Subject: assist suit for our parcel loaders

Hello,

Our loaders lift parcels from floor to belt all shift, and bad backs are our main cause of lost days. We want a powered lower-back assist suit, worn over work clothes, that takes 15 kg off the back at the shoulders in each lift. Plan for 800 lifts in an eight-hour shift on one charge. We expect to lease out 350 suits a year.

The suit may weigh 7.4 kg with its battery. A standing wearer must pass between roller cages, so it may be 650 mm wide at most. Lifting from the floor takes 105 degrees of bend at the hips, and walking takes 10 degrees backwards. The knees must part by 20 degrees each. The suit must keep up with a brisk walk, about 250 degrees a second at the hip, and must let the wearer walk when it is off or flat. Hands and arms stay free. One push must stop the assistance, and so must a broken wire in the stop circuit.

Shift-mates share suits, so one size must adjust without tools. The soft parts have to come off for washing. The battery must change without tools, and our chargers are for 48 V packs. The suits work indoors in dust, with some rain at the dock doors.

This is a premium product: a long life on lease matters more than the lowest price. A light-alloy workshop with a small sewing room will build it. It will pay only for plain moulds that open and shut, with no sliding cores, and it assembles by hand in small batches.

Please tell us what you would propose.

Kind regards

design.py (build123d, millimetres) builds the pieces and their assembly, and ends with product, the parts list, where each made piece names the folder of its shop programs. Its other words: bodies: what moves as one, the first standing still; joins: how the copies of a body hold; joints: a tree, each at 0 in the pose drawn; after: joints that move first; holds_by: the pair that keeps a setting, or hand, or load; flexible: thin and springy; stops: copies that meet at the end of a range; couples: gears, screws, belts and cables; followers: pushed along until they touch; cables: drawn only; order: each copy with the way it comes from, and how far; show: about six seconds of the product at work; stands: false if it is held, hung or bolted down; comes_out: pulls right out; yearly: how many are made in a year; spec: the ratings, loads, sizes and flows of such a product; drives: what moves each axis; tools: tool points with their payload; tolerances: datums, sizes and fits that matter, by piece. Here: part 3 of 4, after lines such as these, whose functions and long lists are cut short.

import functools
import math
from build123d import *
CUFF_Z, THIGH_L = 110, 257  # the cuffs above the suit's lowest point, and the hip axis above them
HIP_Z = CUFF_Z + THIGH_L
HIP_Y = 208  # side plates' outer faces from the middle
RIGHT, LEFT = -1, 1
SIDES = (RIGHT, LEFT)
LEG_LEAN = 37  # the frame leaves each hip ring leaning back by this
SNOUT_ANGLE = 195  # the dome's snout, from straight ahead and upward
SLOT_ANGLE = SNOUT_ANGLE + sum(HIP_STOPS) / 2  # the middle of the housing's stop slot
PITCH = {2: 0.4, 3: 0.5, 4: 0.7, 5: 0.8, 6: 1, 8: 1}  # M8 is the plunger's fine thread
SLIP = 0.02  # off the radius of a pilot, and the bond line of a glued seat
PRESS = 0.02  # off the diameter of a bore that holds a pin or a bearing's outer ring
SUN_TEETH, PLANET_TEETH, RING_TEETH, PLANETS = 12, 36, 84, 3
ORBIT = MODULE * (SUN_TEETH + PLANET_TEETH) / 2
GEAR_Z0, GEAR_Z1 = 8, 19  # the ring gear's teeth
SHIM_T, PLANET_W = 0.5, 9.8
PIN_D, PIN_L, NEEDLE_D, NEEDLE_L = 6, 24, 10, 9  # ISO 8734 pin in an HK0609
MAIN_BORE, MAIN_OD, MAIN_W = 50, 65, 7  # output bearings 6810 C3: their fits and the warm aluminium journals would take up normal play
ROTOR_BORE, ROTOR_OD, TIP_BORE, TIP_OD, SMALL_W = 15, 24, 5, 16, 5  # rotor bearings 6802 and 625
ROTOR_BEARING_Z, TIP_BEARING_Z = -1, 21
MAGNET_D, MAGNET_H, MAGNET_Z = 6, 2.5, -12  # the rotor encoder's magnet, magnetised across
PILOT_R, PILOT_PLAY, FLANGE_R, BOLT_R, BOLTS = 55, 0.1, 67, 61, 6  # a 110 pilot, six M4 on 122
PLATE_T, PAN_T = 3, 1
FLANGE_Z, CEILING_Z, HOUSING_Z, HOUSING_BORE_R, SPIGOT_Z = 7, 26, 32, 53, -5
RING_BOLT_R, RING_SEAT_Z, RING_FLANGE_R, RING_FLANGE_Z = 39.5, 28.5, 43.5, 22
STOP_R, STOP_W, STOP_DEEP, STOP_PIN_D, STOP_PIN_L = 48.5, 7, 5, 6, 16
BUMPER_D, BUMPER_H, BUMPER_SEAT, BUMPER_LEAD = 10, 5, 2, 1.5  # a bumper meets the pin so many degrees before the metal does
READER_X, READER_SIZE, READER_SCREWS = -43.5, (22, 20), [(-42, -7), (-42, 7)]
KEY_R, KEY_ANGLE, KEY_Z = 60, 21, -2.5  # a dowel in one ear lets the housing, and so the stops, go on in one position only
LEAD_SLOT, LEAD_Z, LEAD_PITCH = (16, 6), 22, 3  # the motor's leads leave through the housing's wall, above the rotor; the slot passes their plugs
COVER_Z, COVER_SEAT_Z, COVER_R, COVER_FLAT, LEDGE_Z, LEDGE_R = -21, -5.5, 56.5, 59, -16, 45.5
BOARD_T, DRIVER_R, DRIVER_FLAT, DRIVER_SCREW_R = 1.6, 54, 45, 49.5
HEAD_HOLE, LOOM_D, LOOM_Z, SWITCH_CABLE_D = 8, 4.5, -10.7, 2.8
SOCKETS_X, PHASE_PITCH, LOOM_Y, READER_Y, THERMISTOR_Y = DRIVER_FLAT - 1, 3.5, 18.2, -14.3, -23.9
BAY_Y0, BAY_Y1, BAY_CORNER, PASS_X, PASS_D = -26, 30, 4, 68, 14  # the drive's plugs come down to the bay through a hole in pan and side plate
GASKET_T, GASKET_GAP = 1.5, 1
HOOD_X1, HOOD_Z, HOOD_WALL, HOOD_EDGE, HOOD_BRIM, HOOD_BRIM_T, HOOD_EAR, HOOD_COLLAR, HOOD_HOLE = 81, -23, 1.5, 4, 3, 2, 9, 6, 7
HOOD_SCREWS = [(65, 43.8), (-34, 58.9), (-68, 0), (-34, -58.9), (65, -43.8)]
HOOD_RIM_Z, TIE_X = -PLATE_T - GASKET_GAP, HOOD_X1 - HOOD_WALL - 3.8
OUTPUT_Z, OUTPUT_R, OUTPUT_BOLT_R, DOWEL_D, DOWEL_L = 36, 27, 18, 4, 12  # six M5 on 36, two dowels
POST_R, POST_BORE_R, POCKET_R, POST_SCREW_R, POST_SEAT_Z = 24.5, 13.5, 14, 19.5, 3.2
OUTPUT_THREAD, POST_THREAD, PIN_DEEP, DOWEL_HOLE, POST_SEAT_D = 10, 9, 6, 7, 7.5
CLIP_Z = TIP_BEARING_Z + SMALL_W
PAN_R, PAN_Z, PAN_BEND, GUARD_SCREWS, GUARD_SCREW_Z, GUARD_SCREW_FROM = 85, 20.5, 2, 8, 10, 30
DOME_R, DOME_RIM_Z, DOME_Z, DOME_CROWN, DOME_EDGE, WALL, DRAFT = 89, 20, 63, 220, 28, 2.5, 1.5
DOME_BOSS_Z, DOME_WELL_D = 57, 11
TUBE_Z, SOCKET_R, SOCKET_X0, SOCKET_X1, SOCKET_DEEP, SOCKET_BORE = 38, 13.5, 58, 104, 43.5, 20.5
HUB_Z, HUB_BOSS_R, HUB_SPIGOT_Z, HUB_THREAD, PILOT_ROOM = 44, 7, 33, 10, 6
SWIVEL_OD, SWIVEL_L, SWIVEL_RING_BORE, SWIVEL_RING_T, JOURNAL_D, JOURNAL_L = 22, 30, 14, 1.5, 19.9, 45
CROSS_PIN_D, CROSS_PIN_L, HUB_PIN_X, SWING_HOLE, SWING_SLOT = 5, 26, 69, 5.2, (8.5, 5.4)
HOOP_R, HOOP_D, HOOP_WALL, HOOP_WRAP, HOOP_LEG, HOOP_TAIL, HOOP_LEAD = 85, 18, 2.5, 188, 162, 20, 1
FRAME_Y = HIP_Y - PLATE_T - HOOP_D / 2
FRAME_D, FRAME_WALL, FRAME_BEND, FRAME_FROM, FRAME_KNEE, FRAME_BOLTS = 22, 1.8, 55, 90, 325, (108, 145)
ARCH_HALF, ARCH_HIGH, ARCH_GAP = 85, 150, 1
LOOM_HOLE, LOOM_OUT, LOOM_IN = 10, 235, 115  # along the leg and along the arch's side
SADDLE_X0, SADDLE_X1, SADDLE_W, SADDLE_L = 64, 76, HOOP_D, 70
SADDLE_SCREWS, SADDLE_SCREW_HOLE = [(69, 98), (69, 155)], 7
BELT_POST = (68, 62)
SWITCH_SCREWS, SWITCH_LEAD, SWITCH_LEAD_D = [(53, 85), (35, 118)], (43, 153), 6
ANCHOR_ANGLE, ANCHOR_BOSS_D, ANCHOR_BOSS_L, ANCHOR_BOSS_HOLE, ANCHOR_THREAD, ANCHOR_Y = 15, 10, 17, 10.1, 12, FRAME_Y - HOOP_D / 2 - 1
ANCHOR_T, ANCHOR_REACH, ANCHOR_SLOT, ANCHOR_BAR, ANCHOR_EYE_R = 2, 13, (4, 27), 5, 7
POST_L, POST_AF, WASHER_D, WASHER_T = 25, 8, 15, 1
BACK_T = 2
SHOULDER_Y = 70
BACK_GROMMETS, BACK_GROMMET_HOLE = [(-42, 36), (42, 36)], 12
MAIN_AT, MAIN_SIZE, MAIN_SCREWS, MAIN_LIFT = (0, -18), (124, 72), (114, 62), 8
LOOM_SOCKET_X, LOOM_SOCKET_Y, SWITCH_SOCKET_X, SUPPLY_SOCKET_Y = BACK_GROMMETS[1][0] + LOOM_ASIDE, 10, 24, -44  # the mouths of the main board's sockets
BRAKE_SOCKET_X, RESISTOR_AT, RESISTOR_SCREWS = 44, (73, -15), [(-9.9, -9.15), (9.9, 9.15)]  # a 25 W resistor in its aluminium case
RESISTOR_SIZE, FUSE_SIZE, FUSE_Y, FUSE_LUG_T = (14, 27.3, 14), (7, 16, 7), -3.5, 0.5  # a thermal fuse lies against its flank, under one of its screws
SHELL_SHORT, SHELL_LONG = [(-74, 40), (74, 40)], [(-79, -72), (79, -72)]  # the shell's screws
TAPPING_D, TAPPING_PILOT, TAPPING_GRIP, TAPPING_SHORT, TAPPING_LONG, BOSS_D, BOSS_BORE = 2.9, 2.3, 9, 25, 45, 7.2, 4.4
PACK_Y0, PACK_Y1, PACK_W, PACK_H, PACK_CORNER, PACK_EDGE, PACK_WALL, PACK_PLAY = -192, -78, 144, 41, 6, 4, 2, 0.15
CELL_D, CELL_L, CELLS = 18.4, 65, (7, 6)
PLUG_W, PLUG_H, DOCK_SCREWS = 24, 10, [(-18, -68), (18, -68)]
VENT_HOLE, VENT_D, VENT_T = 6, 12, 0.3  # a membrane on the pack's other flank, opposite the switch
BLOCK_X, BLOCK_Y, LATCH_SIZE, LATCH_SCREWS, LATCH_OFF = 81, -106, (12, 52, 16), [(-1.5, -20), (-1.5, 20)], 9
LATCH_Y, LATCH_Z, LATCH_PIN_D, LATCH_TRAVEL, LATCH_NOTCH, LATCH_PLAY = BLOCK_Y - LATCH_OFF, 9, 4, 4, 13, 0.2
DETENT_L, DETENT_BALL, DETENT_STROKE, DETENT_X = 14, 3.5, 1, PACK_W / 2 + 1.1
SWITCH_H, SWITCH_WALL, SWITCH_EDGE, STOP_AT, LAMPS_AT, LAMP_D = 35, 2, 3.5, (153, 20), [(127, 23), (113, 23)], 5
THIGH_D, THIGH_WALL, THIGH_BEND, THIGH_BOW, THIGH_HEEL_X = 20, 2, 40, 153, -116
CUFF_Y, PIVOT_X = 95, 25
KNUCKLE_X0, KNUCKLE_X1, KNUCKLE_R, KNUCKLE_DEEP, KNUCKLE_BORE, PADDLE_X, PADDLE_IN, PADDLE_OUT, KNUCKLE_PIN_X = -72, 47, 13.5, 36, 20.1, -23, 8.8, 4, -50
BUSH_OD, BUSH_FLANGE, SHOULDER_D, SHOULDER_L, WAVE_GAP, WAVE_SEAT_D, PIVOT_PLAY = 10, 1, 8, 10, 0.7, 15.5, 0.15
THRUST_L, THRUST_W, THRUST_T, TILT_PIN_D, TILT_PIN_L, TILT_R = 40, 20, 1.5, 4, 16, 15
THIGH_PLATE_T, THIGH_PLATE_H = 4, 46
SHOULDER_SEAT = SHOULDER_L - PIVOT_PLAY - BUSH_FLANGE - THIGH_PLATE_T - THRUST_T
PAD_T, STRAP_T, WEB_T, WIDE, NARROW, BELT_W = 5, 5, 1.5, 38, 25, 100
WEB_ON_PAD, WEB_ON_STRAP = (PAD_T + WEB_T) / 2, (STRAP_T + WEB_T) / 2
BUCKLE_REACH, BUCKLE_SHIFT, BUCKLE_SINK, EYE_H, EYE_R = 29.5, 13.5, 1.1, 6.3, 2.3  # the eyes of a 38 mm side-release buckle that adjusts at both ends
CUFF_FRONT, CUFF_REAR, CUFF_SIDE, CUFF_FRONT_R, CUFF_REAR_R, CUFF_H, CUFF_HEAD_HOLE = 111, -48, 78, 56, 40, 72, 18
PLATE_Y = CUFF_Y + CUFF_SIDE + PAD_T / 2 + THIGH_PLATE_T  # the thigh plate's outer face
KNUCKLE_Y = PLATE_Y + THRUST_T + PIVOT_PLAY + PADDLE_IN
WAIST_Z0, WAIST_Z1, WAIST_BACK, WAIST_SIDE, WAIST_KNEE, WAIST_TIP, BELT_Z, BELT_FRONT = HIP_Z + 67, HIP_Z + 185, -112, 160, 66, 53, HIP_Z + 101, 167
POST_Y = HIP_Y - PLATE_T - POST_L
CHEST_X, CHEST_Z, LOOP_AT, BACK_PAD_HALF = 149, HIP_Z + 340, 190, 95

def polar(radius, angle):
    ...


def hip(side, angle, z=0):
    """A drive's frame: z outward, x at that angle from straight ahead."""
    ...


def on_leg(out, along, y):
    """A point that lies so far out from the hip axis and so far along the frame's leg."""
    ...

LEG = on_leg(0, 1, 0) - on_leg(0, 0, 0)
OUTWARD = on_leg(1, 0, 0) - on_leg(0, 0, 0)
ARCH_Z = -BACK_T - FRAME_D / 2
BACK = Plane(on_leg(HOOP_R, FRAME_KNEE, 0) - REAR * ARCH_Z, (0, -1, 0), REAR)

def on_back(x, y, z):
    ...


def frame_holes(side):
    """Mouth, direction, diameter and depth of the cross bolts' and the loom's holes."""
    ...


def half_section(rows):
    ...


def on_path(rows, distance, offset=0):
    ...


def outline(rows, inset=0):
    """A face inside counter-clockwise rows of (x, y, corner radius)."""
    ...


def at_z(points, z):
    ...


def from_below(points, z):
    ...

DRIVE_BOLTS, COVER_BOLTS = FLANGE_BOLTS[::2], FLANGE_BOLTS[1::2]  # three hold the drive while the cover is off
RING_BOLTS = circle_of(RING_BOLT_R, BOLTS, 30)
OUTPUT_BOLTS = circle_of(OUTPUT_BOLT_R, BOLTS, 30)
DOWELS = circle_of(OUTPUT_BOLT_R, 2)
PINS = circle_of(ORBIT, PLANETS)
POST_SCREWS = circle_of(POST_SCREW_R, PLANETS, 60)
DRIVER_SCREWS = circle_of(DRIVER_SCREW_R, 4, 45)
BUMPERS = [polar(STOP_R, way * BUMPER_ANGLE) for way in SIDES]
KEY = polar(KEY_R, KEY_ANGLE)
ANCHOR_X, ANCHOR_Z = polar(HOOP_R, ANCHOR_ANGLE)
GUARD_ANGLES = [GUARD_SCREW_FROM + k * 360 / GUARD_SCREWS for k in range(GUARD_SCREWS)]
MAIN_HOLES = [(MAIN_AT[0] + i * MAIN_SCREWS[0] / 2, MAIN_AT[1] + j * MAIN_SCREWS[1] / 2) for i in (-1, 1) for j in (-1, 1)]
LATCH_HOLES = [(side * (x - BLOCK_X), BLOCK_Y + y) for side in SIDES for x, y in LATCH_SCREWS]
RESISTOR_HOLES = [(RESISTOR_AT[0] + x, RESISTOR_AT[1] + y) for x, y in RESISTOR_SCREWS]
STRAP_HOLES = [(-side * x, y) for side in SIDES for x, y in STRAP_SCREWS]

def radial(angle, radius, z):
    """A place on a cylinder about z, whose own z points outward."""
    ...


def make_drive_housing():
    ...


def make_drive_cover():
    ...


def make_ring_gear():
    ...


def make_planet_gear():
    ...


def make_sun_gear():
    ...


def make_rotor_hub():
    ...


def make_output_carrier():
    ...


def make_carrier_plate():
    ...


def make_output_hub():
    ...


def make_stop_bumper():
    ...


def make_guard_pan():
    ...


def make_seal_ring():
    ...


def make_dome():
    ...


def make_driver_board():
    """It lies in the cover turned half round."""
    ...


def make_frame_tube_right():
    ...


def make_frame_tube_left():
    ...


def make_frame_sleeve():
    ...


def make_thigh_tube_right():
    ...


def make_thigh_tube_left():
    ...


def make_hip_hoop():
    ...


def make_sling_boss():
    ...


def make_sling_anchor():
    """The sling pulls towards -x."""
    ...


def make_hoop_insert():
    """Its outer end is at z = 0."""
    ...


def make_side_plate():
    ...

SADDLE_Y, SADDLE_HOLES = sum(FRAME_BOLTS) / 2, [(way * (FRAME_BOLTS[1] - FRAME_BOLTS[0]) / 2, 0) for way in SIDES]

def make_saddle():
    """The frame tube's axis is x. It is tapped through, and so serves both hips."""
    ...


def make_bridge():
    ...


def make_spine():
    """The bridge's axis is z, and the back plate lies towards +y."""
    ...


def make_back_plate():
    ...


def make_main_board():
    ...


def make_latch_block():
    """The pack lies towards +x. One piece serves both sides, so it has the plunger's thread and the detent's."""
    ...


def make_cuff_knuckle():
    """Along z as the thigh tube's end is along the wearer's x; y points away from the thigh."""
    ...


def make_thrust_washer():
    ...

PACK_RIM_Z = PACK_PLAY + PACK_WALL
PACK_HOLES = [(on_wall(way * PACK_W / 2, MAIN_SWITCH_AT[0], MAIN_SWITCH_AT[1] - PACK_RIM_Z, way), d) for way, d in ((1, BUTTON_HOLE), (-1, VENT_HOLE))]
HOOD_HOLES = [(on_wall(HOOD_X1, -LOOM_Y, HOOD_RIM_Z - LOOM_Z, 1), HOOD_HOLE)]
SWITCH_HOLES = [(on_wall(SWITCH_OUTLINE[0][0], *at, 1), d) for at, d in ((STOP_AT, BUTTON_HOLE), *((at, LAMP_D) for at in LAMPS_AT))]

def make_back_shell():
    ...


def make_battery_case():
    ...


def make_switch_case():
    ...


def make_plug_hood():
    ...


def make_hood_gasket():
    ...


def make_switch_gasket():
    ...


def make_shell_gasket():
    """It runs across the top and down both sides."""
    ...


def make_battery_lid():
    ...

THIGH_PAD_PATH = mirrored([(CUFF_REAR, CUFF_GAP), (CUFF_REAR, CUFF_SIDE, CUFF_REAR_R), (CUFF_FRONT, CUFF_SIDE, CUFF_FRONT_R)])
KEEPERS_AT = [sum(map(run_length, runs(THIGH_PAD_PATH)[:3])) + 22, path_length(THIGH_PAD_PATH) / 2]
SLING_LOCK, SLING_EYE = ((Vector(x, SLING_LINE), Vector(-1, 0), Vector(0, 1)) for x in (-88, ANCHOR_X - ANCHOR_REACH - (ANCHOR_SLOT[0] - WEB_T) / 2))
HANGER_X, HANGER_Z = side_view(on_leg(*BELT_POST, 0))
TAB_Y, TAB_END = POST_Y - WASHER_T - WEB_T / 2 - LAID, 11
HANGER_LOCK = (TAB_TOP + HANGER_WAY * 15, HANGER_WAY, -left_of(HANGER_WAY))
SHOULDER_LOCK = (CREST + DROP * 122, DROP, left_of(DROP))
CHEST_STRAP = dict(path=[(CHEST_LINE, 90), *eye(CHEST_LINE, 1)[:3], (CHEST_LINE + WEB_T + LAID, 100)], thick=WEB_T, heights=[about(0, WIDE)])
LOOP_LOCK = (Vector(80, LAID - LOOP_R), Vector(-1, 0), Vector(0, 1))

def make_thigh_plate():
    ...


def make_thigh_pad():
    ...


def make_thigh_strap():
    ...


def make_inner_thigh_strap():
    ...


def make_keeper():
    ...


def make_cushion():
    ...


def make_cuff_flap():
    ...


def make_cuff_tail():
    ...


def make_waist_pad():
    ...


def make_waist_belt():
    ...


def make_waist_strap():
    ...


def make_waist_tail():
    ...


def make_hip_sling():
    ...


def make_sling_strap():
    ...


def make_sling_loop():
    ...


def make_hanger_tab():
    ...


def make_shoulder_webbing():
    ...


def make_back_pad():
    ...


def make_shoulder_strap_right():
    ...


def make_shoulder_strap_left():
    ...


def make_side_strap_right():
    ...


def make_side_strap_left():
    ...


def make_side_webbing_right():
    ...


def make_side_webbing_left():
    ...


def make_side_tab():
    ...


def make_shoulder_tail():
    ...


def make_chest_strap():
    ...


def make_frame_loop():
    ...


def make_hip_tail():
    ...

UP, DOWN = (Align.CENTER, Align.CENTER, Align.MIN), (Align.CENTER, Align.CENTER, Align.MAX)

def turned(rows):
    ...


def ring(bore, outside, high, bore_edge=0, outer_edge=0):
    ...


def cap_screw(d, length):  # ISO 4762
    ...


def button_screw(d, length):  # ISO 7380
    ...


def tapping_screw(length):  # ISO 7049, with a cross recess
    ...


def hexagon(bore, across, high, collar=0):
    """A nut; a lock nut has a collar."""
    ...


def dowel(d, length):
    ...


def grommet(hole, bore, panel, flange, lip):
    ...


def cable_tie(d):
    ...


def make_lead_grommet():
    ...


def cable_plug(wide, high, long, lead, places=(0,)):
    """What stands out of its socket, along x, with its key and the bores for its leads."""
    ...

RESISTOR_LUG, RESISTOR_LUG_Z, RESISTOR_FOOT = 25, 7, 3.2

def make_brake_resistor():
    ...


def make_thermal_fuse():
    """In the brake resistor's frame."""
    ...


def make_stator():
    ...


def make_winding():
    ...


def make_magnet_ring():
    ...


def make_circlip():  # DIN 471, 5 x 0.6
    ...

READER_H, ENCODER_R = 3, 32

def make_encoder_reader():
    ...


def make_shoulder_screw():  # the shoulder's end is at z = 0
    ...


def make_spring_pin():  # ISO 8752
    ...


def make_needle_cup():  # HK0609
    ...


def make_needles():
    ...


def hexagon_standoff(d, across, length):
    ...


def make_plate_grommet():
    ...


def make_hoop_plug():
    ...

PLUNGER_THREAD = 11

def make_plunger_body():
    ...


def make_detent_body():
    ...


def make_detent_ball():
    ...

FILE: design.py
PLUNGER_PIN = [(0, -PLUNGER_THREAD - LATCH_TRAVEL), (LATCH_PIN_D / 2, -PLUNGER_THREAD - LATCH_TRAVEL, 0.5), (LATCH_PIN_D / 2, 5.3), (5.6, 5.3), (5.6, 11), (9, 15.5), (9, 18), (6, 21.3), (0, 22.3)]
BUTTON_DEEP, BUTTON_THREAD, BUTTON_TAB, BUTTON_TRAVEL = 16, 10, 4, 2.5
BUTTON_CAP = [(0, -0.5), (6, -0.5), (6, 2.3, 0.4), (0, 2.3)]


def make_button_body(poles):
    with BuildPart() as body:
        revolve(half_section([(0, -BUTTON_DEEP), (7, -BUTTON_DEEP), (7, -BUTTON_THREAD), (8, -BUTTON_THREAD), (8, 0), (9, 0), (9, 2, 0.8), (6.1, 2),
                              (6.1, -0.6 - BUTTON_TRAVEL), (0, -0.6 - BUTTON_TRAVEL)]), Axis.Z)
        with Locations((0, 0, -BUTTON_DEEP)), GridLocations(4, 4, 3, poles):  # solder tabs
            Box(0.5, 2.8, BUTTON_TAB, align=DOWN)
    return body.part


def make_lamp():
    with BuildPart() as lamp:
        Cylinder(2.9, 1, align=UP)
        Cylinder(LAMP_D / 2, 6.1, align=UP)
        with Locations((0, 0, 6.1)):
            Sphere(LAMP_D / 2)
        Box(0.5, 3, 4, align=DOWN)
    return lamp.part


CELLS_Y = PACK_Y1 - 16 - CELL_L / 2


def make_cell_block():
    row_z = [CELL_D / 2 + 0.8 + k * 16.1 for k in range(2)]
    with BuildPart() as block:
        with BuildSketch(Plane.XZ.offset(-CELLS_Y)):
            for z, count in zip(row_z, CELLS):
                with Locations((0, z)):
                    with GridLocations(CELL_D + 0.2, 1, count, 1):
                        Circle(CELL_D / 2)
        extrude(amount=CELL_L / 2, both=True)
        with Locations([(0, CELLS_Y + way * (CELL_L / 2 - 2), 0) for way in SIDES]):  # cell holders with the nickel strips
            Box(132, 6, 35.5, align=UP)
        with Locations((-18, CELLS_Y - CELL_L / 2, 0)):  # protection board
            Box(84, 28, 7, align=(Align.CENTER, Align.MAX, Align.MIN))
    return block.part


BLADES, BLADE_Z = [-7.5, -2.5, 2.5, 7.5], PLUG_H / 2


def make_pack_socket():
    with BuildPart() as socket:
        Box(PLUG_W - 0.2, 10, PLUG_H - 0.2, align=(Align.CENTER, Align.MAX, Align.MIN))
        chamfer(socket.edges().filter_by(Axis.Y).group_by(Axis.Z)[-1], 1.2)
        with Locations((0, -PACK_WALL - 0.5, 0)):  # flange, behind the case's wall
            Box(PLUG_W + 6, 2, PLUG_H + 2, align=(Align.CENTER, Align.MAX, Align.MIN))
        with Locations([(x, 0, BLADE_Z) for x in BLADES]):
            Box(1.8, 16, 6, mode=Mode.SUBTRACT)
        with BuildSketch(Plane.XZ):  # funnels
            with Locations([(x, BLADE_Z) for x in BLADES]):
                Rectangle(3.4, 7.6)
        extrude(amount=1.3, taper=30, mode=Mode.SUBTRACT)
    return socket.part


def make_dock_plug():
    with BuildPart() as plug:
        with Locations((0, PACK_Y1, 0)):
            Box(PLUG_W + 4, 16, PLUG_H + 5, align=(Align.CENTER, Align.MIN, Align.MIN))
        with Locations((0, DOCK_SCREWS[0][1], 0)):
            Box(44, 10, 6, align=UP)
        with Locations([(x, PACK_Y1, PACK_RIM_Z + BLADE_Z) for x in BLADES]):
            Box(1, 14, 5)
        with Locations(DOCK_SCREWS):
            Hole(1.5)
    return plug.part


BUCKLE_W, BUCKLE_H, BUCKLE_SOCKET, BUCKLE_PLUG, BUCKLE_BAR, BUCKLE_WALL, BUCKLE_MOUTH, BUCKLE_POCKET = 43.5, 8.5, 49, 22, 4, 1.5, 7.5, 30.6


def make_buckle_socket():
    with BuildPart() as socket:
        with BuildSketch():
            with Locations((-BUCKLE_SOCKET / 2, 0)):
                RectangleRounded(BUCKLE_SOCKET, BUCKLE_W, 4)
            with Locations([(-18, side * 27) for side in SIDES]):  # bays where fingers reach the prongs
                Ellipse(9.7, 11.7, mode=Mode.SUBTRACT)
            with Locations([((1.5 + 2 * k) * BUCKLE_BAR - BUCKLE_SOCKET, 0) for k in (0, 1)]):
                Rectangle(BUCKLE_BAR, WIDE + 1, mode=Mode.SUBTRACT)
        extrude(amount=BUCKLE_H)
        with BuildSketch(Plane.XZ):
            Polygon((0, 0), (0, BUCKLE_H), (-21, BUCKLE_H), (-BUCKLE_SOCKET, 0.72 * BUCKLE_H), (-BUCKLE_SOCKET, 0.28 * BUCKLE_H), (-21, 0), align=None)
        extrude(amount=BUCKLE_W, both=True, mode=Mode.INTERSECT)
        with Locations((-BUCKLE_POCKET / 2, 0, BUCKLE_H / 2)):
            Box(BUCKLE_POCKET, 36.5, BUCKLE_H - 2 * BUCKLE_WALL, mode=Mode.SUBTRACT)
        with Locations((-BUCKLE_MOUTH - 10, 0, BUCKLE_H / 2)):
            Box(20, BUCKLE_W + 1, BUCKLE_H - 2 * BUCKLE_WALL, mode=Mode.SUBTRACT)
    return socket.part


def make_buckle_plug():
    prong = [(1, 14), (1, 18), (-BUCKLE_MOUTH - 0.2, 18), (-BUCKLE_MOUTH - 0.2, BUCKLE_W / 2), (-18, 20.4), (-29.5, 10.4), (-29.5, 7.4), (-18, 14)]
    with BuildPart() as plug:
        with BuildSketch(Plane.XY.offset(BUCKLE_WALL + 0.2)):
            Polygon(*prong, align=None)
            mirror(about=Plane.XZ)
            with Locations((-11.5, 0)):
                Rectangle(25, 5)
        extrude(amount=BUCKLE_H - 2 * BUCKLE_WALL - 0.4)
        with BuildSketch(Plane.XZ):
            Polygon((0.1, 0), (0.1, BUCKLE_H), (4, BUCKLE_H), (BUCKLE_PLUG, 0.7 * BUCKLE_H), (BUCKLE_PLUG, 0.3 * BUCKLE_H), (4, 0), align=None)
        extrude(amount=BUCKLE_W / 2, both=True)
        fillet(plug.edges().group_by(Axis.X)[-1].filter_by(Axis.Z), 3)
        with Locations([(BUCKLE_PLUG - (1.5 + 2 * k) * BUCKLE_BAR, 0) for k in (0, 1)]):
            Box(BUCKLE_BAR, WIDE + 1, 3 * BUCKLE_H, mode=Mode.SUBTRACT)
    return plug.part


def make_ladder_lock():
    """The middle of its slot is at the origin, and the strap that it adjusts comes along +x, on z = 0."""
    with BuildPart() as lock:
        with BuildSketch(Plane.XZ):
            with Locations([(way * 4.5, EYE_H / 2) for way in SIDES]):
                RectangleRounded(4, 4.4, 1.5)
            Polygon((17, 2.9), (23, 2.9), (29, 4.4), (29, 6.2), (17, 6.2), align=None)  # the bar that pinches the strap's end, with its finger tab
        extrude(amount=NARROW / 2 + 0.5, both=True)
        for y in (NARROW / 2 + 0.5, -NARROW / 2 - 3):
            with BuildSketch(Plane.XZ.offset(y)):
                add(outline([(20, 0, 4), (29, 3.4, 0), (29, 6.2, 0), (-7, 6.2, 2), (-7, 0, 2)]))
            extrude(amount=2.5)
    return lock.part


# ---- Places
def fixed(side):
    return hip(side, SLOT_ANGLE)


def moving(side):
    return hip(side, SNOUT_ANGLE)


def covering(side):
    return hip(side, LEG_LEAN + 90)


def flat_on_hip(y):
    """Side plates and hoops lie the same way up on both sides."""
    return hip(RIGHT, LEG_LEAN, -y - HIP_Y)


def ring_turn(side):
    return -side * (SLOT_ANGLE - SNOUT_ANGLE)


def planet_places(side, z):
    """Each planet is turned so that it meshes with the ring gear."""
    return [moving(side) * Location((*polar(ORBIT, at), z), (0, 0, at + RING_TEETH / PLANET_TEETH * (ring_turn(side) - at))) for at in (k * 360 / PLANETS for k in range(PLANETS))]


def rotor(side):
    return moving(side) * Rot(0, 0, (180 - RING_TEETH * ring_turn(side)) / SUN_TEETH)


def cuff(side):
    return Location(Plane((0, side * CUFF_Y, CUFF_Z), (1, 0, 0), (0, 0, side)))

def knuckle_place(side):
    return Location(Plane((0, side * KNUCKLE_Y, CUFF_Z), (0, 0, -side), (1, 0, 0)))


def facing(point, way):
    return Location(Plane(point, z_dir=way))


def pivot(side, y, x=PIVOT_X, way=1):
    return Location(Plane((x, side * y, CUFF_Z), (1, 0, 0), (0, side * way, 0)))


def tab(side):
    return Location(Plane((0, side * (CUFF_Y + CUFF_SIDE + WEB_ON_PAD) + WEB_T / 2, CUFF_Z), (1, 0, 0), (0, -1, 0)))


def across_chest(z):
    return [Location((0, 0, z), (180, 0, 0)), Location((0, 0, z))]


def buckle(point, way, plug=1):
    """Between the eyes of two straps whose middle is at this point; way: its face, forward or back; plug: the side of its plug."""
    return Location(Plane(Vector(point) + Vector(-way * BUCKLE_SINK, plug * BUCKLE_SHIFT, 0), (0, plug, 0), (way, 0, 0)))


def lock_place(lock):
    slot, way, up = lock
    return Location(Plane(slot, way, up))


def keeper_place(distance):
    outer = on_path(THIGH_PAD_PATH, distance, PAD_T / 2)
    return Location(Plane(outer, (0, 0, 1), Vector(0, 0, 1).cross(outer - on_path(THIGH_PAD_PATH, distance))))


def on_anchor(side, y):
    return Location(Plane((ANCHOR_X, side * y, HIP_Z + ANCHOR_Z), (1, 0, 0), (0, -side, 0)))


def round_frame(side):
    return Location(Plane(on_leg(HOOP_R, LOOP_AT, side * FRAME_Y), OUTWARD, LEG * side))


def in_socket(side, deep):
    return moving(side) * radial(0, SOCKET_X1 - deep, TUBE_Z)


def hanger(side):
    return Location(Plane((HANGER_X, 0, 0), (0, side, 0), (side, 0, 0)))


def over_shoulder(side):
    return Pos(0, side * SHOULDER_Y, 0) * SIDE_VIEW


def in_bay(side, y, z):
    return covering(side) * Pos(SOCKETS_X, y, z)


def on_main_board(x, y, z, angle):
    return ON_BACK * Location((x, y, MAIN_LIFT + BOARD_T + z), (0, 0, angle))


def upon(frame, points, z, flipped=False):
    return [frame * place for place in (from_below(points, z) if flipped else map(Location, at_z(points, z)))]


def each_side(frame, points, z, flipped=False):
    return [place for side in SIDES for place in upon(frame(side), points, z, flipped)]


CENTRE = [(0, 0)]
ON_BACK = Location(BACK)
ON_PACK = ON_BACK * Pos(0, 0, PACK_RIM_Z)
ON_PLATE, ON_SWITCH = hip(RIGHT, LEG_LEAN), hip(RIGHT, LEG_LEAN, GASKET_GAP)
SIDE_VIEW = Location(Plane.XZ)
BUCKLES = [buckle((CHEST_STRAP["path"][0][0], 0, CHEST_Z), 1), buckle((BELT_FRONT, 0, BELT_Z), 1), *(buckle((CUFF_REAR - WEB_ON_PAD, side * CUFF_Y, CUFF_Z), -1, -side) for side in SIDES)]
BUTTONS = [ON_PACK * Location(PACK_HOLES[0][0]), ON_SWITCH * Location(SWITCH_HOLES[0][0])]
VENT = ON_PACK * Location(PACK_HOLES[1][0])
LOCKS = [frame * lock_place(lock) for side, turned_over in zip(SIDES, across_chest(HIP_Z + ANCHOR_Z))
         for frame, lock in ((over_shoulder(side), SHOULDER_LOCK), (hanger(side), HANGER_LOCK), (turned_over, SLING_LOCK), (round_frame(side), LOOP_LOCK))]
PLUNGER = ON_BACK * Location((-BLOCK_X - LATCH_SIZE[0] / 2, LATCH_Y, LATCH_Z), (0, -90, 0))
DETENT = ON_BACK * Location((DETENT_X, LATCH_Y, LATCH_Z), (0, -90, 0))
POWER_UP, SIGNAL_UP, LOOM_UP = 2.7, 2.2, LOOM_Z - LEDGE_Z - BOARD_T  # the plugs' axes above their boards
PHASE_Z, SIGNAL_Z = (LEDGE_Z + BOARD_T + up for up in (POWER_UP, SIGNAL_UP))
PHASES, SUPPLY_POLES, BRAKE_POLES = (-PHASE_PITCH, 0, PHASE_PITCH), (2.5, -2.5), (-1.5, 1.5)  # the supply's plus, then its minus
HOOP_END = Vector(polar(HOOP_R, -HOOP_WRAP)) + Vector(polar(HOOP_TAIL, -HOOP_WRAP - 90))
HOOP_OUT = Vector(polar(1, -HOOP_WRAP - 90))


def through_plate(side, at, y, way):
    return facing(on_leg(*at, side * y), (0, side * way, 0))


def loom_mouths(side):
    return [(Vector(mouth.X, mouth.Y, mouth.Z), -way) for mouth, way, _, _ in frame_holes(side)[-2:]]


if __name__ == "__main__":
    housing, cover, ring_gear, planet, sun = make_drive_housing(), make_drive_cover(), make_ring_gear(), make_planet_gear(), make_sun_gear()
    rotor_hub, carrier, carrier_plate, hub, bumper = make_rotor_hub(), make_output_carrier(), make_carrier_plate(), make_output_hub(), make_stop_bumper()
    pan, seal_ring, dome, driver = make_guard_pan(), make_seal_ring(), make_dome(), make_driver_board()
    hoop, side_plate, knuckle, thrust, thigh_plate = make_hip_hoop(), make_side_plate(), make_cuff_knuckle(), make_thrust_washer(), make_thigh_plate()
    thigh_pad, thigh_strap, flap, tail = make_thigh_pad(), make_thigh_strap(), make_cuff_flap(), make_cuff_tail()
    waist_strap, chest_strap, loop, shoulder_tail = make_waist_strap(), make_chest_strap(), make_frame_loop(), make_shoulder_tail()
    inner_strap, keeper, cushion, webbing = make_inner_thigh_strap(), make_keeper(), make_cushion(), make_shoulder_webbing()
    sling_loop, hip_tail, hanger_tab, saddle, hood, latch_block = make_sling_loop(), make_hip_tail(), make_hanger_tab(), make_saddle(), make_plug_hood(), make_latch_block()
    stator, winding, magnet_ring, circlip, reader = make_stator(), make_winding(), make_magnet_ring(), make_circlip(), make_encoder_reader()
    main_inner, main_outer = ring(MAIN_BORE, 55.2, MAIN_W, bore_edge=0.3), ring(55.6, MAIN_OD, MAIN_W, 0.3, 0.3)
    rotor_inner, rotor_outer = ring(ROTOR_BORE, 17.9, SMALL_W, bore_edge=0.3), ring(18.2, ROTOR_OD, SMALL_W, outer_edge=0.3)
    tip_inner, tip_outer = ring(TIP_BORE, 8.5, SMALL_W, bore_edge=0.3), ring(8.8, TIP_OD, SMALL_W, outer_edge=0.3)
    needle_cup, needles, shim = make_needle_cup(), make_needles(), ring(PIN_D + 0.1, 12, SHIM_T)
    planet_pin, output_dowel, stop_pin, tilt_pin = dowel(PIN_D, PIN_L), dowel(DOWEL_D, DOWEL_L), dowel(STOP_PIN_D, STOP_PIN_L), dowel(TILT_PIN_D, TILT_PIN_L)
    magnet, encoder_ring = dowel(MAGNET_D, MAGNET_H), ring(2 * (OUTPUT_R + SLIP), 2 * ENCODER_R, 2)
    cap2x8, cap3x6, cap4x10, cap4x12, cap5x16 = cap_screw(2, 8), cap_screw(3, 6), cap_screw(4, 10), cap_screw(4, 12), cap_screw(5, 16)
    button3x5, button3x6, button4x10, button5x12 = button_screw(3, 5), button_screw(3, 6), button_screw(4, 10), button_screw(5, 12)
    button3x8, button3x12, button5x10, button5x40, nut3 = button_screw(3, 8), button_screw(3, 12), button_screw(5, 10), button_screw(5, 40), hexagon(3, 5.5, 2.4, 1.6)
    tapping, long_tapping = tapping_screw(TAPPING_SHORT), tapping_screw(TAPPING_LONG)
    nut5, post, board_post = hexagon(5, 8, 4.7, 1.5), hexagon_standoff(5, POST_AF, POST_L), hexagon_standoff(3, 5.5, MAIN_LIFT)
    washer5, wave_washer, spring_pin, shoulder_screw = ring(5.3, WASHER_D, WASHER_T), ring(8.4, 15, WAVE_GAP + 0.1), make_spring_pin(), make_shoulder_screw()
    bush = turned([(SHOULDER_D / 2 + SLIP, -3), (BUSH_OD / 2 + PRESS, -3, 0.4), (BUSH_OD / 2 + PRESS, 0), (7.5, 0), (7.5, BUSH_FLANGE), (SHOULDER_D / 2 + SLIP, BUSH_FLANGE)])
    cover_grommet, plate_grommet, lead_grommet, pass_grommet = grommet(HOOD_HOLE, LOOM_D, HOOD_WALL, 9, 1), make_plate_grommet(), make_lead_grommet(), grommet(PASS_D, 10, PLATE_T + PAN_T, 18, 1)
    loom_plug, motor_plug = cable_plug(15.85, 6.6, 7.7, LOOM_D), cable_plug(11.9, 5.2, 9, 1.5, PHASES)
    encoder_plug, thermistor_plug = cable_plug(8.75, 3.6, 3, 2), cable_plug(3.75, 3.6, 3, 1.2)
    tube_bush = turned([(4.2, -6), (LOOM_HOLE / 2 + 0.2, -6, 0.4), (LOOM_HOLE / 2 + 0.2, 0), (6, 0), (6, 1, 0.4), (4.2, 1)])
    insert, loom_tie, hoop_plug, switch_grommet = make_hoop_insert(), cable_tie(LOOM_D), make_hoop_plug(), grommet(SWITCH_LEAD_D, 4, PLATE_T, 9, 1)
    button_cap, button_nut, lamp = turned(BUTTON_CAP), hexagon(16, 18, 3), make_lamp()
    buckle_socket, buckle_plug, ladder_lock = make_buckle_socket(), make_buckle_plug(), make_ladder_lock()
    sleeve, sling_boss, anchor, hood_gasket, side_tab = make_frame_sleeve(), make_sling_boss(), make_sling_anchor(), make_hood_gasket(), make_side_tab()
    swivel_bush, swivel_ring = ring(THIGH_D + 0.04, SWIVEL_OD + 2 * PRESS, SWIVEL_L, 0.3, 0.4), ring(SWIVEL_RING_BORE, THIGH_D, SWIVEL_RING_T)
    button5x16, small_washer5 = button_screw(5, 16), ring(5.3, 10, WASHER_T)
    planet_z = (GEAR_Z0 + GEAR_Z1 - PLANET_W) / 2
    assembly = Compound(children=[
        make_frame_tube_right(),  # Frame tube right-1
        make_frame_tube_left(),  # Frame tube left-1
        *[Location(Plane(on_leg(HOOP_R, LOOM_OUT, side * FRAME_Y), OUTWARD, LEG)) * sleeve for side in SIDES],  # Frame sleeve
        facing(on_back(0, ARCH_HIGH, ARCH_Z), (0, 1, 0)) * make_bridge(),  # Bridge-1
        Location(Plane(on_back(0, ARCH_HIGH, ARCH_Z), BACK.y_dir, BACK.x_dir)) * make_spine(),  # Spine-1
        ON_BACK * Pos(0, 0, -BACK_T) * make_back_plate(),  # Back plate-1
        *[flat_on_hip(side * (HIP_Y - PLATE_T / 2) + PLATE_T / 2) * side_plate for side in SIDES],  # Side plate
        *[flat_on_hip(side * FRAME_Y) * hoop for side in SIDES],  # Hip hoop
        *[on_anchor(side, ANCHOR_Y) * sling_boss for side in SIDES],  # Sling boss
        *[Location(Plane(on_leg(HOOP_R, SADDLE_Y, side * FRAME_Y), LEG, OUTWARD)) * saddle for side in SIDES],  # Saddle
        *[Location(Plane(on_leg(HOOP_R, HOOP_LEG, side * FRAME_Y), OUTWARD, LEG)) * insert for side in SIDES],  # Hoop insert
        *[flat_on_hip(side * FRAME_Y) * facing(HOOP_END, HOOP_OUT) * hoop_plug for side in SIDES],  # Hoop plug
        *[facing(on_leg(HOOP_R + FRAME_D / 2, along, side * FRAME_Y), OUTWARD) * button5x40 for side in SIDES for along in FRAME_BOLTS],  # Frame bolt
        *[facing(on_leg(SADDLE_X0, along, side * FRAME_Y), -OUTWARD) * nut5 for side in SIDES for along in FRAME_BOLTS],  # Frame nut
        *[through_plate(side, at, HIP_Y, 1) * small_washer5 for side in SIDES for at in SADDLE_SCREWS],  # Saddle washer
        *[through_plate(side, at, HIP_Y + WASHER_T, 1) * button5x16 for side in SIDES for at in SADDLE_SCREWS],  # Saddle screw
        *[facing(*mouth) * tube_bush for side in SIDES for mouth in loom_mouths(side)],  # Tube bush
        *[fixed(side) * housing for side in SIDES],  # Drive housing
        *[place * output_dowel for place in each_side(fixed, [KEY], KEY_Z)],  # Housing dowel
        *[covering(side) * cover for side in SIDES],  # Drive cover
        *[covering(side) * pan for side in SIDES],  # Guard pan
        *[covering(side) * seal_ring for side in SIDES],  # Seal ring
        *[covering(side) * radial(angle, PAN_R, GUARD_SCREW_Z) * button3x8 for side in SIDES for angle in GUARD_ANGLES],  # Guard screw
        *[place * cap4x10 for place in each_side(fixed, DRIVE_BOLTS, -PLATE_T, True)],  # Drive screw
        *[place * cap4x12 for place in each_side(fixed, COVER_BOLTS, COVER_SEAT_Z, True)],  # Flange screw
        *[fixed(side) * ring_gear for side in SIDES],  # Ring gear
        *[place * cap3x6 for place in each_side(fixed, RING_BOLTS, RING_SEAT_Z)],  # Ring screw
        *[fixed(side) * stator for side in SIDES],  # Stator
        *[fixed(side) * winding for side in SIDES],  # Stator winding
        *[rotor(side) * magnet_ring for side in SIDES],  # Magnet ring
        *[rotor(side) * rotor_hub for side in SIDES],  # Rotor hub
        *[rotor(side) * sun for side in SIDES],  # Sun gear
        *[place * circlip for place in each_side(rotor, CENTRE, CLIP_Z + 0.1)],  # Circlip
        *[place * magnet for place in each_side(rotor, CENTRE, MAGNET_Z)],  # Encoder magnet
        *[place * rotor_inner for place in each_side(rotor, CENTRE, ROTOR_BEARING_Z)],  # Rotor bearing inner
        *[place * rotor_outer for place in each_side(moving, CENTRE, ROTOR_BEARING_Z)],  # Rotor bearing outer
        *[place * tip_inner for place in each_side(rotor, CENTRE, TIP_BEARING_Z)],  # Sun bearing inner
        *[place * tip_outer for place in each_side(moving, CENTRE, TIP_BEARING_Z)],  # Sun bearing outer
        *[moving(side) * Pos(0, 0, z) * main_inner for side in SIDES for z in (GEAR_Z1, GEAR_Z0 - MAIN_W)],  # Output bearing inner
        *[fixed(side) * Pos(0, 0, z) * main_outer for side in SIDES for z in (GEAR_Z1, GEAR_Z0 - MAIN_W)],  # Output bearing outer
        *[moving(side) * carrier for side in SIDES],  # Output carrier
        *[moving(side) * carrier_plate for side in SIDES],  # Carrier plate
        *[place * cap4x12 for place in each_side(moving, POST_SCREWS, POST_SEAT_Z, True)],  # Carrier screw
        *[place * planet_pin for place in each_side(moving, PINS, GEAR_Z1 + PIN_DEEP, True)],  # Planet pin
        *[place * planet for side in SIDES for place in planet_places(side, planet_z)],  # Planet gear
        *[place * needle_cup for side in SIDES for place in planet_places(side, planet_z + (PLANET_W - NEEDLE_L) / 2)],  # Needle cup
        *[place * needles for side in SIDES for place in planet_places(side, planet_z + (PLANET_W - NEEDLE_L) / 2)],  # Needles
        *[place * shim for side in SIDES for z in (GEAR_Z1 - SHIM_T, GEAR_Z0) for place in upon(moving(side), PINS, z)],  # Planet shim
        *[place * encoder_ring for place in each_side(moving, CENTRE, HOUSING_Z + 0.5)],  # Encoder ring
        *[place * reader for place in each_side(fixed, CENTRE, HOUSING_Z)],  # Encoder reader
        *[place * cap2x8 for place in each_side(fixed, READER_SCREWS, HOUSING_Z + READER_H)],  # Reader screw
        *[place * bumper for place in each_side(fixed, BUMPERS, HOUSING_Z - BUMPER_SEAT)],  # Stop bumper
        *[covering(side) * Location((0, 0, LEDGE_Z), (0, 0, 180)) * driver for side in SIDES],  # Driver board
        *[place * button3x6 for place in each_side(covering, DRIVER_SCREWS, LEDGE_Z + BOARD_T)],  # Driver screw
        *[fixed(side) * radial(180, PILOT_R, LEAD_Z) * lead_grommet for side in SIDES],  # Lead grommet
        *[place * pass_grommet for place in each_side(covering, [(PASS_X, 0)], PAN_T)],  # Pan grommet
        *[in_bay(side, 0, PHASE_Z) * motor_plug for side in SIDES],  # Motor plug
        *[in_bay(side, READER_Y, SIGNAL_Z) * encoder_plug for side in SIDES],  # Encoder plug
        *[in_bay(side, THERMISTOR_Y, SIGNAL_Z) * thermistor_plug for side in SIDES],  # Thermistor plug
        *[place * loom_plug for side in SIDES for place in (in_bay(side, LOOM_Y, LOOM_Z), on_main_board(-side * LOOM_SOCKET_X, LOOM_SOCKET_Y, LOOM_UP, 90))],  # Loom plug
        *[place * hood for place in each_side(covering, CENTRE, HOOD_RIM_Z, True)],  # Plug hood
        *[place * hood_gasket for place in each_side(covering, CENTRE, HOOD_RIM_Z)],  # Hood gasket
        *[place * button3x8 for place in each_side(covering, HOOD_SCREWS, HOOD_RIM_Z - HOOD_BRIM_T, True)],  # Hood screw
        *[place * Location(HOOD_HOLES[0][0]) * cover_grommet for place in each_side(covering, CENTRE, HOOD_RIM_Z, True)],  # Cover grommet
        *[covering(side) * Pos(0, LOOM_Y) * radial(0, TIE_X, LOOM_Z) * loom_tie for side in SIDES],  # Loom tie
        *[moving(side) * hub for side in SIDES],  # Output hub
        *[place * cap5x16 for place in each_side(moving, OUTPUT_BOLTS, HUB_Z)],  # Hub screw
        *[place * output_dowel for place in each_side(moving, DOWELS, OUTPUT_Z - DOWEL_L / 2)],  # Hub dowel
        *[place * stop_pin for place in each_side(moving, [(STOP_R, 0)], HOUSING_Z - STOP_DEEP + 0.5)],  # Stop pin
        *[in_socket(side, SWIVEL_L) * swivel_bush for side in SIDES],  # Swivel bush
        *[in_socket(side, SOCKET_DEEP) * swivel_ring for side in SIDES],  # Swivel ring
        *[place * spring_pin for side in SIDES for place in (moving(side) * Pos(HUB_PIN_X, 0, TUBE_Z + CROSS_PIN_L / 2), pivot(side, KNUCKLE_Y + CROSS_PIN_L / 2, KNUCKLE_PIN_X))],  # Cross pin
        *[moving(side) * dome for side in SIDES],  # Dome
        *[place * button5x10 for place in each_side(moving, CENTRE, DOME_BOSS_Z + WALL)],  # Dome screw
        make_thigh_tube_right(),  # Thigh tube right-1
        make_thigh_tube_left(),  # Thigh tube left-1
        *[knuckle_place(side) * knuckle for side in SIDES],  # Cuff knuckle
        *[pivot(side, PLATE_Y - THIGH_PLATE_T, way=-1) * bush for side in SIDES],  # Pivot bush
        *[pivot(side, PLATE_Y - 3, PIVOT_X - TILT_R) * tilt_pin for side in SIDES],  # Tilt pin
        *[pivot(side, PLATE_Y) * thrust for side in SIDES],  # Thrust washer
        *[pivot(side, PLATE_Y + THRUST_T - 0.05) * wave_washer for side in SIDES],  # Wave washer
        *[pivot(side, KNUCKLE_Y - PADDLE_IN + SHOULDER_SEAT, way=-1) * shoulder_screw for side in SIDES],  # Pivot screw
        *[cuff(side) * thigh_plate for side in SIDES],  # Thigh plate
        *[cuff(side) * thigh_pad for side in SIDES],  # Thigh pad
        *[cuff(side) * thigh_strap for side in SIDES],  # Thigh strap
        *[cuff(side) * Rot(180, 0, 0) * inner_strap for side in SIDES],  # Inner thigh strap
        *[cuff(side) * keeper_place(distance) * keeper for side in SIDES for distance in KEEPERS_AT],  # Keeper
        *[pivot(side, CUFF_Y + CUFF_SIDE - PAD_T / 2, way=-1) * cushion for side in SIDES],  # Cushion
        *[tab(side) * flap for side in SIDES],  # Cuff flap
        tab(RIGHT) * tail,  # Cuff tail-1
        ON_BACK * make_back_shell(),  # Back shell-1
        ON_BACK * Pos(0, 0, GASKET_GAP - GASKET_T) * make_shell_gasket(),  # Shell gasket-1
        *[place * tapping for place in upon(ON_BACK, SHELL_SHORT, -BACK_T, True)],  # Shell screw
        *[place * long_tapping for place in upon(ON_BACK, SHELL_LONG, -BACK_T, True)],  # Long shell screw
        *[place * plate_grommet for place in upon(ON_BACK, BACK_GROMMETS, 0)],  # Plate grommet
        ON_BACK * Pos(*MAIN_AT, MAIN_LIFT) * make_main_board(),  # Main board-1
        *[place * board_post for place in upon(ON_BACK, MAIN_HOLES, 0)],  # Board standoff
        *[place * button3x5 for place in upon(ON_BACK, MAIN_HOLES, -BACK_T, True) + upon(ON_BACK, MAIN_HOLES, MAIN_LIFT + BOARD_T)],  # Board screw
        on_main_board(SWITCH_SOCKET_X, LOOM_SOCKET_Y, SIGNAL_UP, 90) * cable_plug(10, 3.6, 3, SWITCH_CABLE_D),  # Switch plug-1
        on_main_board(0, SUPPLY_SOCKET_Y, POWER_UP, -90) * cable_plug(10.2, 5.2, 9, 2.2, SUPPLY_POLES),  # Supply plug-1
        on_main_board(BRAKE_SOCKET_X, SUPPLY_SOCKET_Y, POWER_UP, -90) * cable_plug(6.85, 5.2, 7.7, 1.6, BRAKE_POLES),  # Brake plug-1
        ON_BACK * Pos(RESISTOR_AT) * make_brake_resistor(),  # Brake resistor-1
        ON_BACK * Pos(RESISTOR_AT) * make_thermal_fuse(),  # Thermal fuse-1
        *[ON_BACK * Pos(*at, RESISTOR_FOOT + lug) * button3x12 for at, lug in zip(RESISTOR_HOLES, (0, FUSE_LUG_T))],  # Resistor screw
        *[place * nut3 for place in upon(ON_BACK, RESISTOR_HOLES, -BACK_T, True)],  # Resistor nut
        ON_BACK * make_dock_plug(),  # Dock plug-1
        *[place * button3x6 for place in upon(ON_BACK, DOCK_SCREWS, -BACK_T, True)],  # Dock screw
        *[ON_BACK * Location((-side * BLOCK_X, BLOCK_Y, 0), (0, 0, turn)) * latch_block for side, turn in zip(SIDES, (180, 0))],  # Latch block
        *[place * button4x10 for place in upon(ON_BACK, LATCH_HOLES, -BACK_T, True)],  # Latch screw
        PLUNGER * make_plunger_body(),  # Plunger body-1
        PLUNGER * turned(PLUNGER_PIN),  # Plunger pin-1
        DETENT * make_detent_body(),  # Detent body-1
        DETENT * make_detent_ball(),  # Detent ball-1
        ON_PACK * make_battery_case(),  # Battery case-1
        ON_BACK * Pos(0, 0, PACK_PLAY) * make_battery_lid(),  # Battery lid-1
        ON_PACK * make_cell_block(),  # Cell block-1
        ON_PACK * Pos(0, PACK_Y1) * make_pack_socket(),  # Pack socket-1
        VENT * turned([(0, 0), (VENT_D / 2, 0), (VENT_D / 2, VENT_T), (0, VENT_T)]),  # Pack vent-1
        BUTTONS[0] * make_button_body(1),  # Main switch body-1
        BUTTONS[0] * button_cap,  # Main switch button-1
        BUTTONS[0] * Pos(0, 0, -PACK_WALL - 3) * button_nut,  # Main switch nut-1
        ON_PLATE * Pos(SWITCH_LEAD) * switch_grommet,  # Switch grommet-1
        ON_PLATE * Pos(*SWITCH_LEAD, 1) * cable_tie(SWITCH_CABLE_D),  # Lead tie-1
        ON_SWITCH * make_switch_case(),  # Switch case-1
        ON_SWITCH * Pos(0, 0, -GASKET_T) * make_switch_gasket(),  # Switch gasket-1
        *[place * tapping for place in upon(ON_PLATE, SWITCH_SCREWS, -PLATE_T, True)],  # Switch case screw
        BUTTONS[1] * make_button_body(2),  # Stop switch body-1
        BUTTONS[1] * button_cap,  # Stop switch button-1
        BUTTONS[1] * Pos(0, 0, -SWITCH_WALL - 3) * button_nut,  # Stop switch nut-1
        *[ON_SWITCH * Location(plane) * Pos(0, 0, -SWITCH_WALL - 1) * lamp for plane, _ in SWITCH_HOLES[1:]],  # Lamp
        *[through_plate(side, BELT_POST, HIP_Y - PLATE_T, -1) * post for side in SIDES],  # Belt standoff
        *[through_plate(side, BELT_POST, HIP_Y, 1) * button5x10 for side in SIDES],  # Standoff screw
        *[through_plate(side, BELT_POST, y, -1) * washer5 for side in SIDES for y in (POST_Y, TAB_Y - WEB_T / 2)],  # Belt washer
        *[through_plate(side, BELT_POST, TAB_Y - WEB_T / 2 - WASHER_T, -1) * button5x12 for side in SIDES],  # Belt screw
        make_waist_belt(),  # Waist belt-1
        make_waist_pad(),  # Waist pad-1
        *[place * waist_strap for place in across_chest(BELT_Z)],  # Waist strap
        SIDE_VIEW * make_waist_tail(),  # Waist tail-1
        make_hip_sling(),  # Hip sling-1
        Pos(0, 0, HIP_Z + ANCHOR_Z) * make_sling_strap(),  # Sling strap-1
        *[place * sling_loop for place in across_chest(HIP_Z + ANCHOR_Z)],  # Sling loop
        *[on_anchor(side, ANCHOR_Y) * anchor for side in SIDES],  # Sling anchor
        *[on_anchor(side, ANCHOR_Y - ANCHOR_T) * button5x12 for side in SIDES],  # Anchor screw
        SIDE_VIEW * make_back_pad(),  # Back pad-1
        SIDE_VIEW * make_shoulder_strap_right(),  # Shoulder strap right-1
        SIDE_VIEW * make_shoulder_strap_left(),  # Shoulder strap left-1
        *[over_shoulder(side) * webbing for side in SIDES],  # Shoulder webbing

        *[place * washer5 for place in upon(ON_BACK, STRAP_HOLES, WEB_T)],  # Strap washer
        *[place * button5x12 for place in upon(ON_BACK, STRAP_HOLES, WEB_T + WASHER_T)],  # Strap screw
        *[place * nut5 for place in upon(ON_BACK, STRAP_HOLES, -BACK_T, True)],  # Strap nut
        *[over_shoulder(side) * shoulder_tail for side in SIDES],  # Shoulder tail
        make_side_strap_right(),  # Side strap right-1
        make_side_strap_left(),  # Side strap left-1
        make_side_webbing_right(),  # Side webbing right-1
        make_side_webbing_left(),  # Side webbing left-1
        *[round_frame(side) * loop for side in SIDES],  # Frame loop
        *[round_frame(side) * side_tab for side in SIDES],  # Side tab
        *[place * chest_strap for place in across_chest(CHEST_Z)],  # Chest strap
        *[hanger(side) * hip_tail for side in SIDES],  # Hip tail
        *[hanger(side) * hanger_tab for side in SIDES],  # Hanger tab
        *[place * ladder_lock for place in LOCKS],  # Ladder lock
        *[place * buckle_socket for place in BUCKLES],  # Buckle socket
        *[place * buckle_plug for place in BUCKLES],  # Buckle plug
    ])


# ---- The product
GREEN, VIOLET, YELLOW = "#6cc21a paint", "#6a5fc4 plastic", "#e6c619 plastic"
AL_6061, AL_7075, AL_5052, GEAR_STEEL = "aluminium 6061-T6", "aluminium 7075-T6", "aluminium 5052-H32", "case-hardening steel 16MnCr5"
MADE = {
    (AL_6061, GREEN): ["Frame tube right", "Frame tube left", "Bridge", "Spine", "Side plate", "Hip hoop", "Sling boss", "Saddle", "Thigh tube right", "Thigh tube left"],
    (AL_5052, GREEN): ["Back plate"],
    (AL_6061, "aluminium"): ["Drive housing", "Drive cover", "Latch block", "Hoop insert", "Frame sleeve"],
    (AL_5052, "aluminium"): ["Guard pan"],
    (AL_7075, "aluminium"): ["Rotor hub", "Output carrier", "Carrier plate", "Output hub"],
    (AL_6061, "black paint"): ["Cuff knuckle"],
    (AL_5052, "black paint"): ["Thigh plate"],
    ("alloy steel 42CrMo4", "steel"): ["Ring gear"],
    (GEAR_STEEL, "steel"): ["Sun gear", "Planet gear"],
    ("stainless steel 304", "stainless steel"): ["Sling anchor"],
    ("acetal (POM)", "black plastic"): ["Seal ring", "Thrust washer"],
    ("rubber NBR", "black rubber"): ["Stop bumper"],
    ("foam", "black rubber"): ["Hood gasket", "Switch gasket", "Shell gasket"],
    ("PC-ABS", VIOLET): ["Dome"],
    ("PC-ABS V0", VIOLET): ["Back shell"],
    ("PC-ABS V0", "black plastic"): ["Battery case", "Battery lid"],
    ("ABS", YELLOW): ["Switch case"],
    ("ABS", "black plastic"): ["Plug hood"],
    ("FR4", "green"): ["Driver board", "Main board"],
    ("fabric", "black fabric"): ["Thigh pad", "Thigh strap", "Cuff flap", "Cuff tail", "Waist pad", "Waist strap", "Waist tail", "Hip sling", "Back pad", "Shoulder strap right",
                                 "Shoulder strap left", "Shoulder tail", "Side strap right", "Side strap left", "Frame loop", "Chest strap", "Hip tail", "Inner thigh strap", "Keeper", "Cushion",
                                 "Waist belt", "Sling strap", "Sling loop", "Hanger tab", "Shoulder webbing", "Side webbing right", "Side webbing left", "Side tab"],
}
STANDARD = {  # machine screws in tapped holes have a nylon locking patch; both small bearings are sealed
    "ISO4762 M2x8": ["Reader screw"], "ISO4762 M3x6": ["Ring screw"], "ISO4762 M4x10": ["Drive screw"], "ISO4762 M4x12": ["Carrier screw", "Flange screw"],
    "ISO4762 M5x16": ["Hub screw"],
    "ISO7380 M3x5": ["Board screw"], "ISO7380 M3x6": ["Driver screw", "Dock screw"], "ISO7380 M3x8": ["Guard screw", "Hood screw"], "ISO7380 M3x12": ["Resistor screw"],
    "ISO7380 M4x10": ["Latch screw"], "ISO7380 M5x10": ["Dome screw", "Standoff screw"], "ISO7380 M5x12": ["Belt screw", "Strap screw", "Anchor screw"],
    "ISO7380 M5x16": ["Saddle screw"], "ISO7380 M5x40": ["Frame bolt"], "ISO7089 M5": ["Saddle washer"],
    "TAPPING 2.9x25": ["Shell screw", "Switch case screw"], "TAPPING 2.9x45": ["Long shell screw"],
    "ISO10511 M3": ["Resistor nut"], "ISO7040 M5": ["Frame nut", "Strap nut"], "MAGNET 6x2.5": ["Encoder magnet"],
    "BEARING 6802": ["Rotor bearing inner", "Rotor bearing outer"], "BEARING 625": ["Sun bearing inner", "Sun bearing outer"],
}
BRIGHT = ["Guard screw", "Dome screw", "Frame bolt", "Saddle screw", "Saddle washer", "Standoff screw", "Anchor screw", "Hood screw"]


def thread(male, d, a, b, pitch=None):
    return {"male": male, "d": d, "pitch": pitch or PITCH[d], "from": list(a), "to": list(b)}


def unit(name, material, finish, grams, **more):
    return {"bought": name, "material": material, "finish": finish, "grams": grams, **more}


def standoff(d, length, across, grams):
    return unit(f"hexagon standoff M{d} x {length}, female-female, {across} across flats, brass", "brass", "brass", grams,
                threads=[thread(False, d, (0, 0, z), (0, 0, length / 2)) for z in (0, length)])


def push_button(name, rating, cap):
    kind = f"short-body panel push button 16 mm, latching, flush, {rating}"
    return {f"{name} body": unit(kind, "stainless steel 304", "stainless steel", 9, threads=[thread(True, 16, (0, 0, 0), (0, 0, -BUTTON_THREAD), 1)]),
            f"{name} button": unit(kind, "stainless steel 304", cap, 2.3),
            f"{name} nut": unit(kind, "nickel brass", "nickel", 2.4, threads=[thread(False, 16, (0, 0, 0), (0, 0, 3), 1)])}


def keyed(name, finish, grams):
    return unit(f"keyed cable plug {name}", "PA66 with plated contacts", finish, grams)


def pin(d, length, grams):
    return unit(f"hardened dowel pin {d} m6 x {length}, steel, ISO 8734", "hardened steel, 60 HRC", "ground steel", grams)


MOTOR = "frameless outer-rotor torque motor 99 x 14, bore 70, 36 slots, 42 poles, 48 V, 3.1 N m at 5.5 A, 7 N m peak, with thermistor"
OUTPUT_BEARING, NEEDLE_BEARING = "sealed ball bearing 6810-2RS C3, 50 x 65 x 7, 6.1 kN", "drawn cup needle bearing HK0609, 6 x 10 x 9"
ENCODER, BUCKLE = "magnetic encoder ring and reader 64, bore 54, absolute 17 bit, 5 V", "side-release buckle 38 mm, adjustable at both ends, acetal, black"
PLUNGER_NAME, DETENT_NAME = "short index plunger M8x1 x 11, pin 4, travel 4, no rest position", "ball plunger M6 x 14, slot, heavy spring 19 to 28 N, with locking patch"
CABLE_TIE = unit("cable tie 2.5 x 100, PA66, trimmed", "PA66", "black plastic", 0.1, flexible=True)
BIG_WASHER = unit("large or penny washer ISO7093 M5, 15 x 1, zinc steel", "steel", "blackened steel", 1.2)
BOUGHT = {
    "Stator": unit(MOTOR, "laminated silicon steel", "steel", 160), "Stator winding": unit(MOTOR, "copper, varnished", "copper", 90),
    "Magnet ring": unit(MOTOR, "steel ring with neodymium magnets", "nickel", 112),
    "Output bearing inner": unit(OUTPUT_BEARING, "bearing steel", "ground steel", 22), "Output bearing outer": unit(OUTPUT_BEARING, "bearing steel", "ground steel", 30),
    "Needle cup": unit(NEEDLE_BEARING, "case-hardened sheet steel", "bright steel", 1.38),
    "Needles": unit(NEEDLE_BEARING, "bearing steel 100Cr6 needles in a steel cage", "bright steel", 1.12),
    "Planet shim": unit("shim ring DIN 988 6 x 12 x 0.5", "spring steel", "bright steel", 0.3),
    "Planet pin": pin(PIN_D, PIN_L, 5.3), "Hub dowel": pin(DOWEL_D, DOWEL_L, 1.2), "Housing dowel": pin(DOWEL_D, DOWEL_L, 1.2),
    "Stop pin": pin(STOP_PIN_D, STOP_PIN_L, 3.5), "Tilt pin": pin(TILT_PIN_D, TILT_PIN_L, 1.6),
    "Circlip": unit("shaft circlip DIN 471 5 x 0.6, groove 4.8 x 0.7", "spring steel", "blackened spring steel", 0.1, flexible=True),
    "Encoder ring": unit(ENCODER, "steel with a magnetised rim", "black", 9), "Encoder reader": unit(ENCODER, "potted board", "black plastic", 2),
    "Cross pin": unit("slotted spring pin ISO 8752 5 x 26, heavy duty, 17.54 kN", "spring steel", "oiled spring steel", 2.4),
    "Swivel bush": unit("polymer plain bearing 20 x 22 x 30", "filled pa6 with solid lubricant", "dark grey plastic", 2.8),
    "Swivel ring": unit("polymer thrust washer 14 x 20 x 1.5", "filled pa6 with solid lubricant", "dark grey plastic", 0.3),
    "Pivot bush": unit("flanged polymer plain bearing 8 x 10 x 4, flange 15 x 1", "filled pa6 with solid lubricant", "dark grey plastic", 0.3),
    "Wave washer": unit("light wave spring washer 8.4 x 15 x 0.25, free height 1.6, 60 N at 0.7", "stainless spring steel", "stainless steel", 0.25, flexible=True),
    "Pivot screw": unit("low-head shoulder screw 8 x 10, M6 x 8.5, 12.9, with locking patch", "alloy steel 12.9", "blackened steel", 9.8, threads=[thread(True, 6, (0, 0, -2), (0, 0, -8.5))]),
    "Cover grommet": unit("sealing grommet for a 7 mm hole, cable 4 to 5, 1.5 mm panel, EPDM", "rubber", "black rubber", 0.2, flexible=True),
    "Lead grommet": unit("slit oval grommet for a 16 x 6 slot, 2 mm panel", "rubber", "black rubber", 0.5, flexible=True),
    "Pan grommet": unit("slit rubber grommet for a 14 mm hole, 14 x 10, 4 mm panel", "rubber", "black rubber", 0.8, flexible=True),
    "Motor plug": keyed("MR30, 3 poles, 15 A", "yellow plastic", 1.2), "Supply plug": keyed("XT30, 2 poles, 15 A", "yellow plastic", 1),
    "Loom plug": keyed("Micro-Fit 3.0, 5 poles, 8 A", "black plastic", 0.9), "Brake plug": keyed("Micro-Fit 3.0, 2 poles, 8 A", "black plastic", 0.5),
    "Encoder plug": keyed("JST GH, 6 poles", "white plastic", 0.2), "Switch plug": keyed("JST GH, 7 poles", "white plastic", 0.2), "Thermistor plug": keyed("JST GH, 2 poles", "white plastic", 0.1),
    "Brake resistor": unit("wirewound resistor in an aluminium case, size HS25, 22 ohm", "aluminium and ceramic", "brass", 14),
    "Thermal fuse": unit("thermal fuse 115 C, 5 A at 60 V DC, in a ceramic case with a lug", "ceramic and tinned copper", "white", 2.5),
    "Plate grommet": unit("rubber grommet for a 12 mm hole, 12 x 8, 2 mm panel", "rubber", "black rubber", 1, flexible=True),
    "Switch grommet": unit("rubber grommet for a 6 mm hole, 6 x 4, 3 mm panel", "rubber", "black rubber", 0.2, flexible=True),
    "Loom tie": CABLE_TIE, "Lead tie": CABLE_TIE,  # behind a grommet, each takes a pull on its cable
    "Tube bush": unit("push-in cable grommet for a 10 mm hole, 10 x 8, 6 deep", "rubber", "black rubber", 0.3, flexible=True),
    "Hoop plug": unit("tube plug for round tube 18 x 2.5", "LDPE", "black plastic", 0.9, flexible=True),
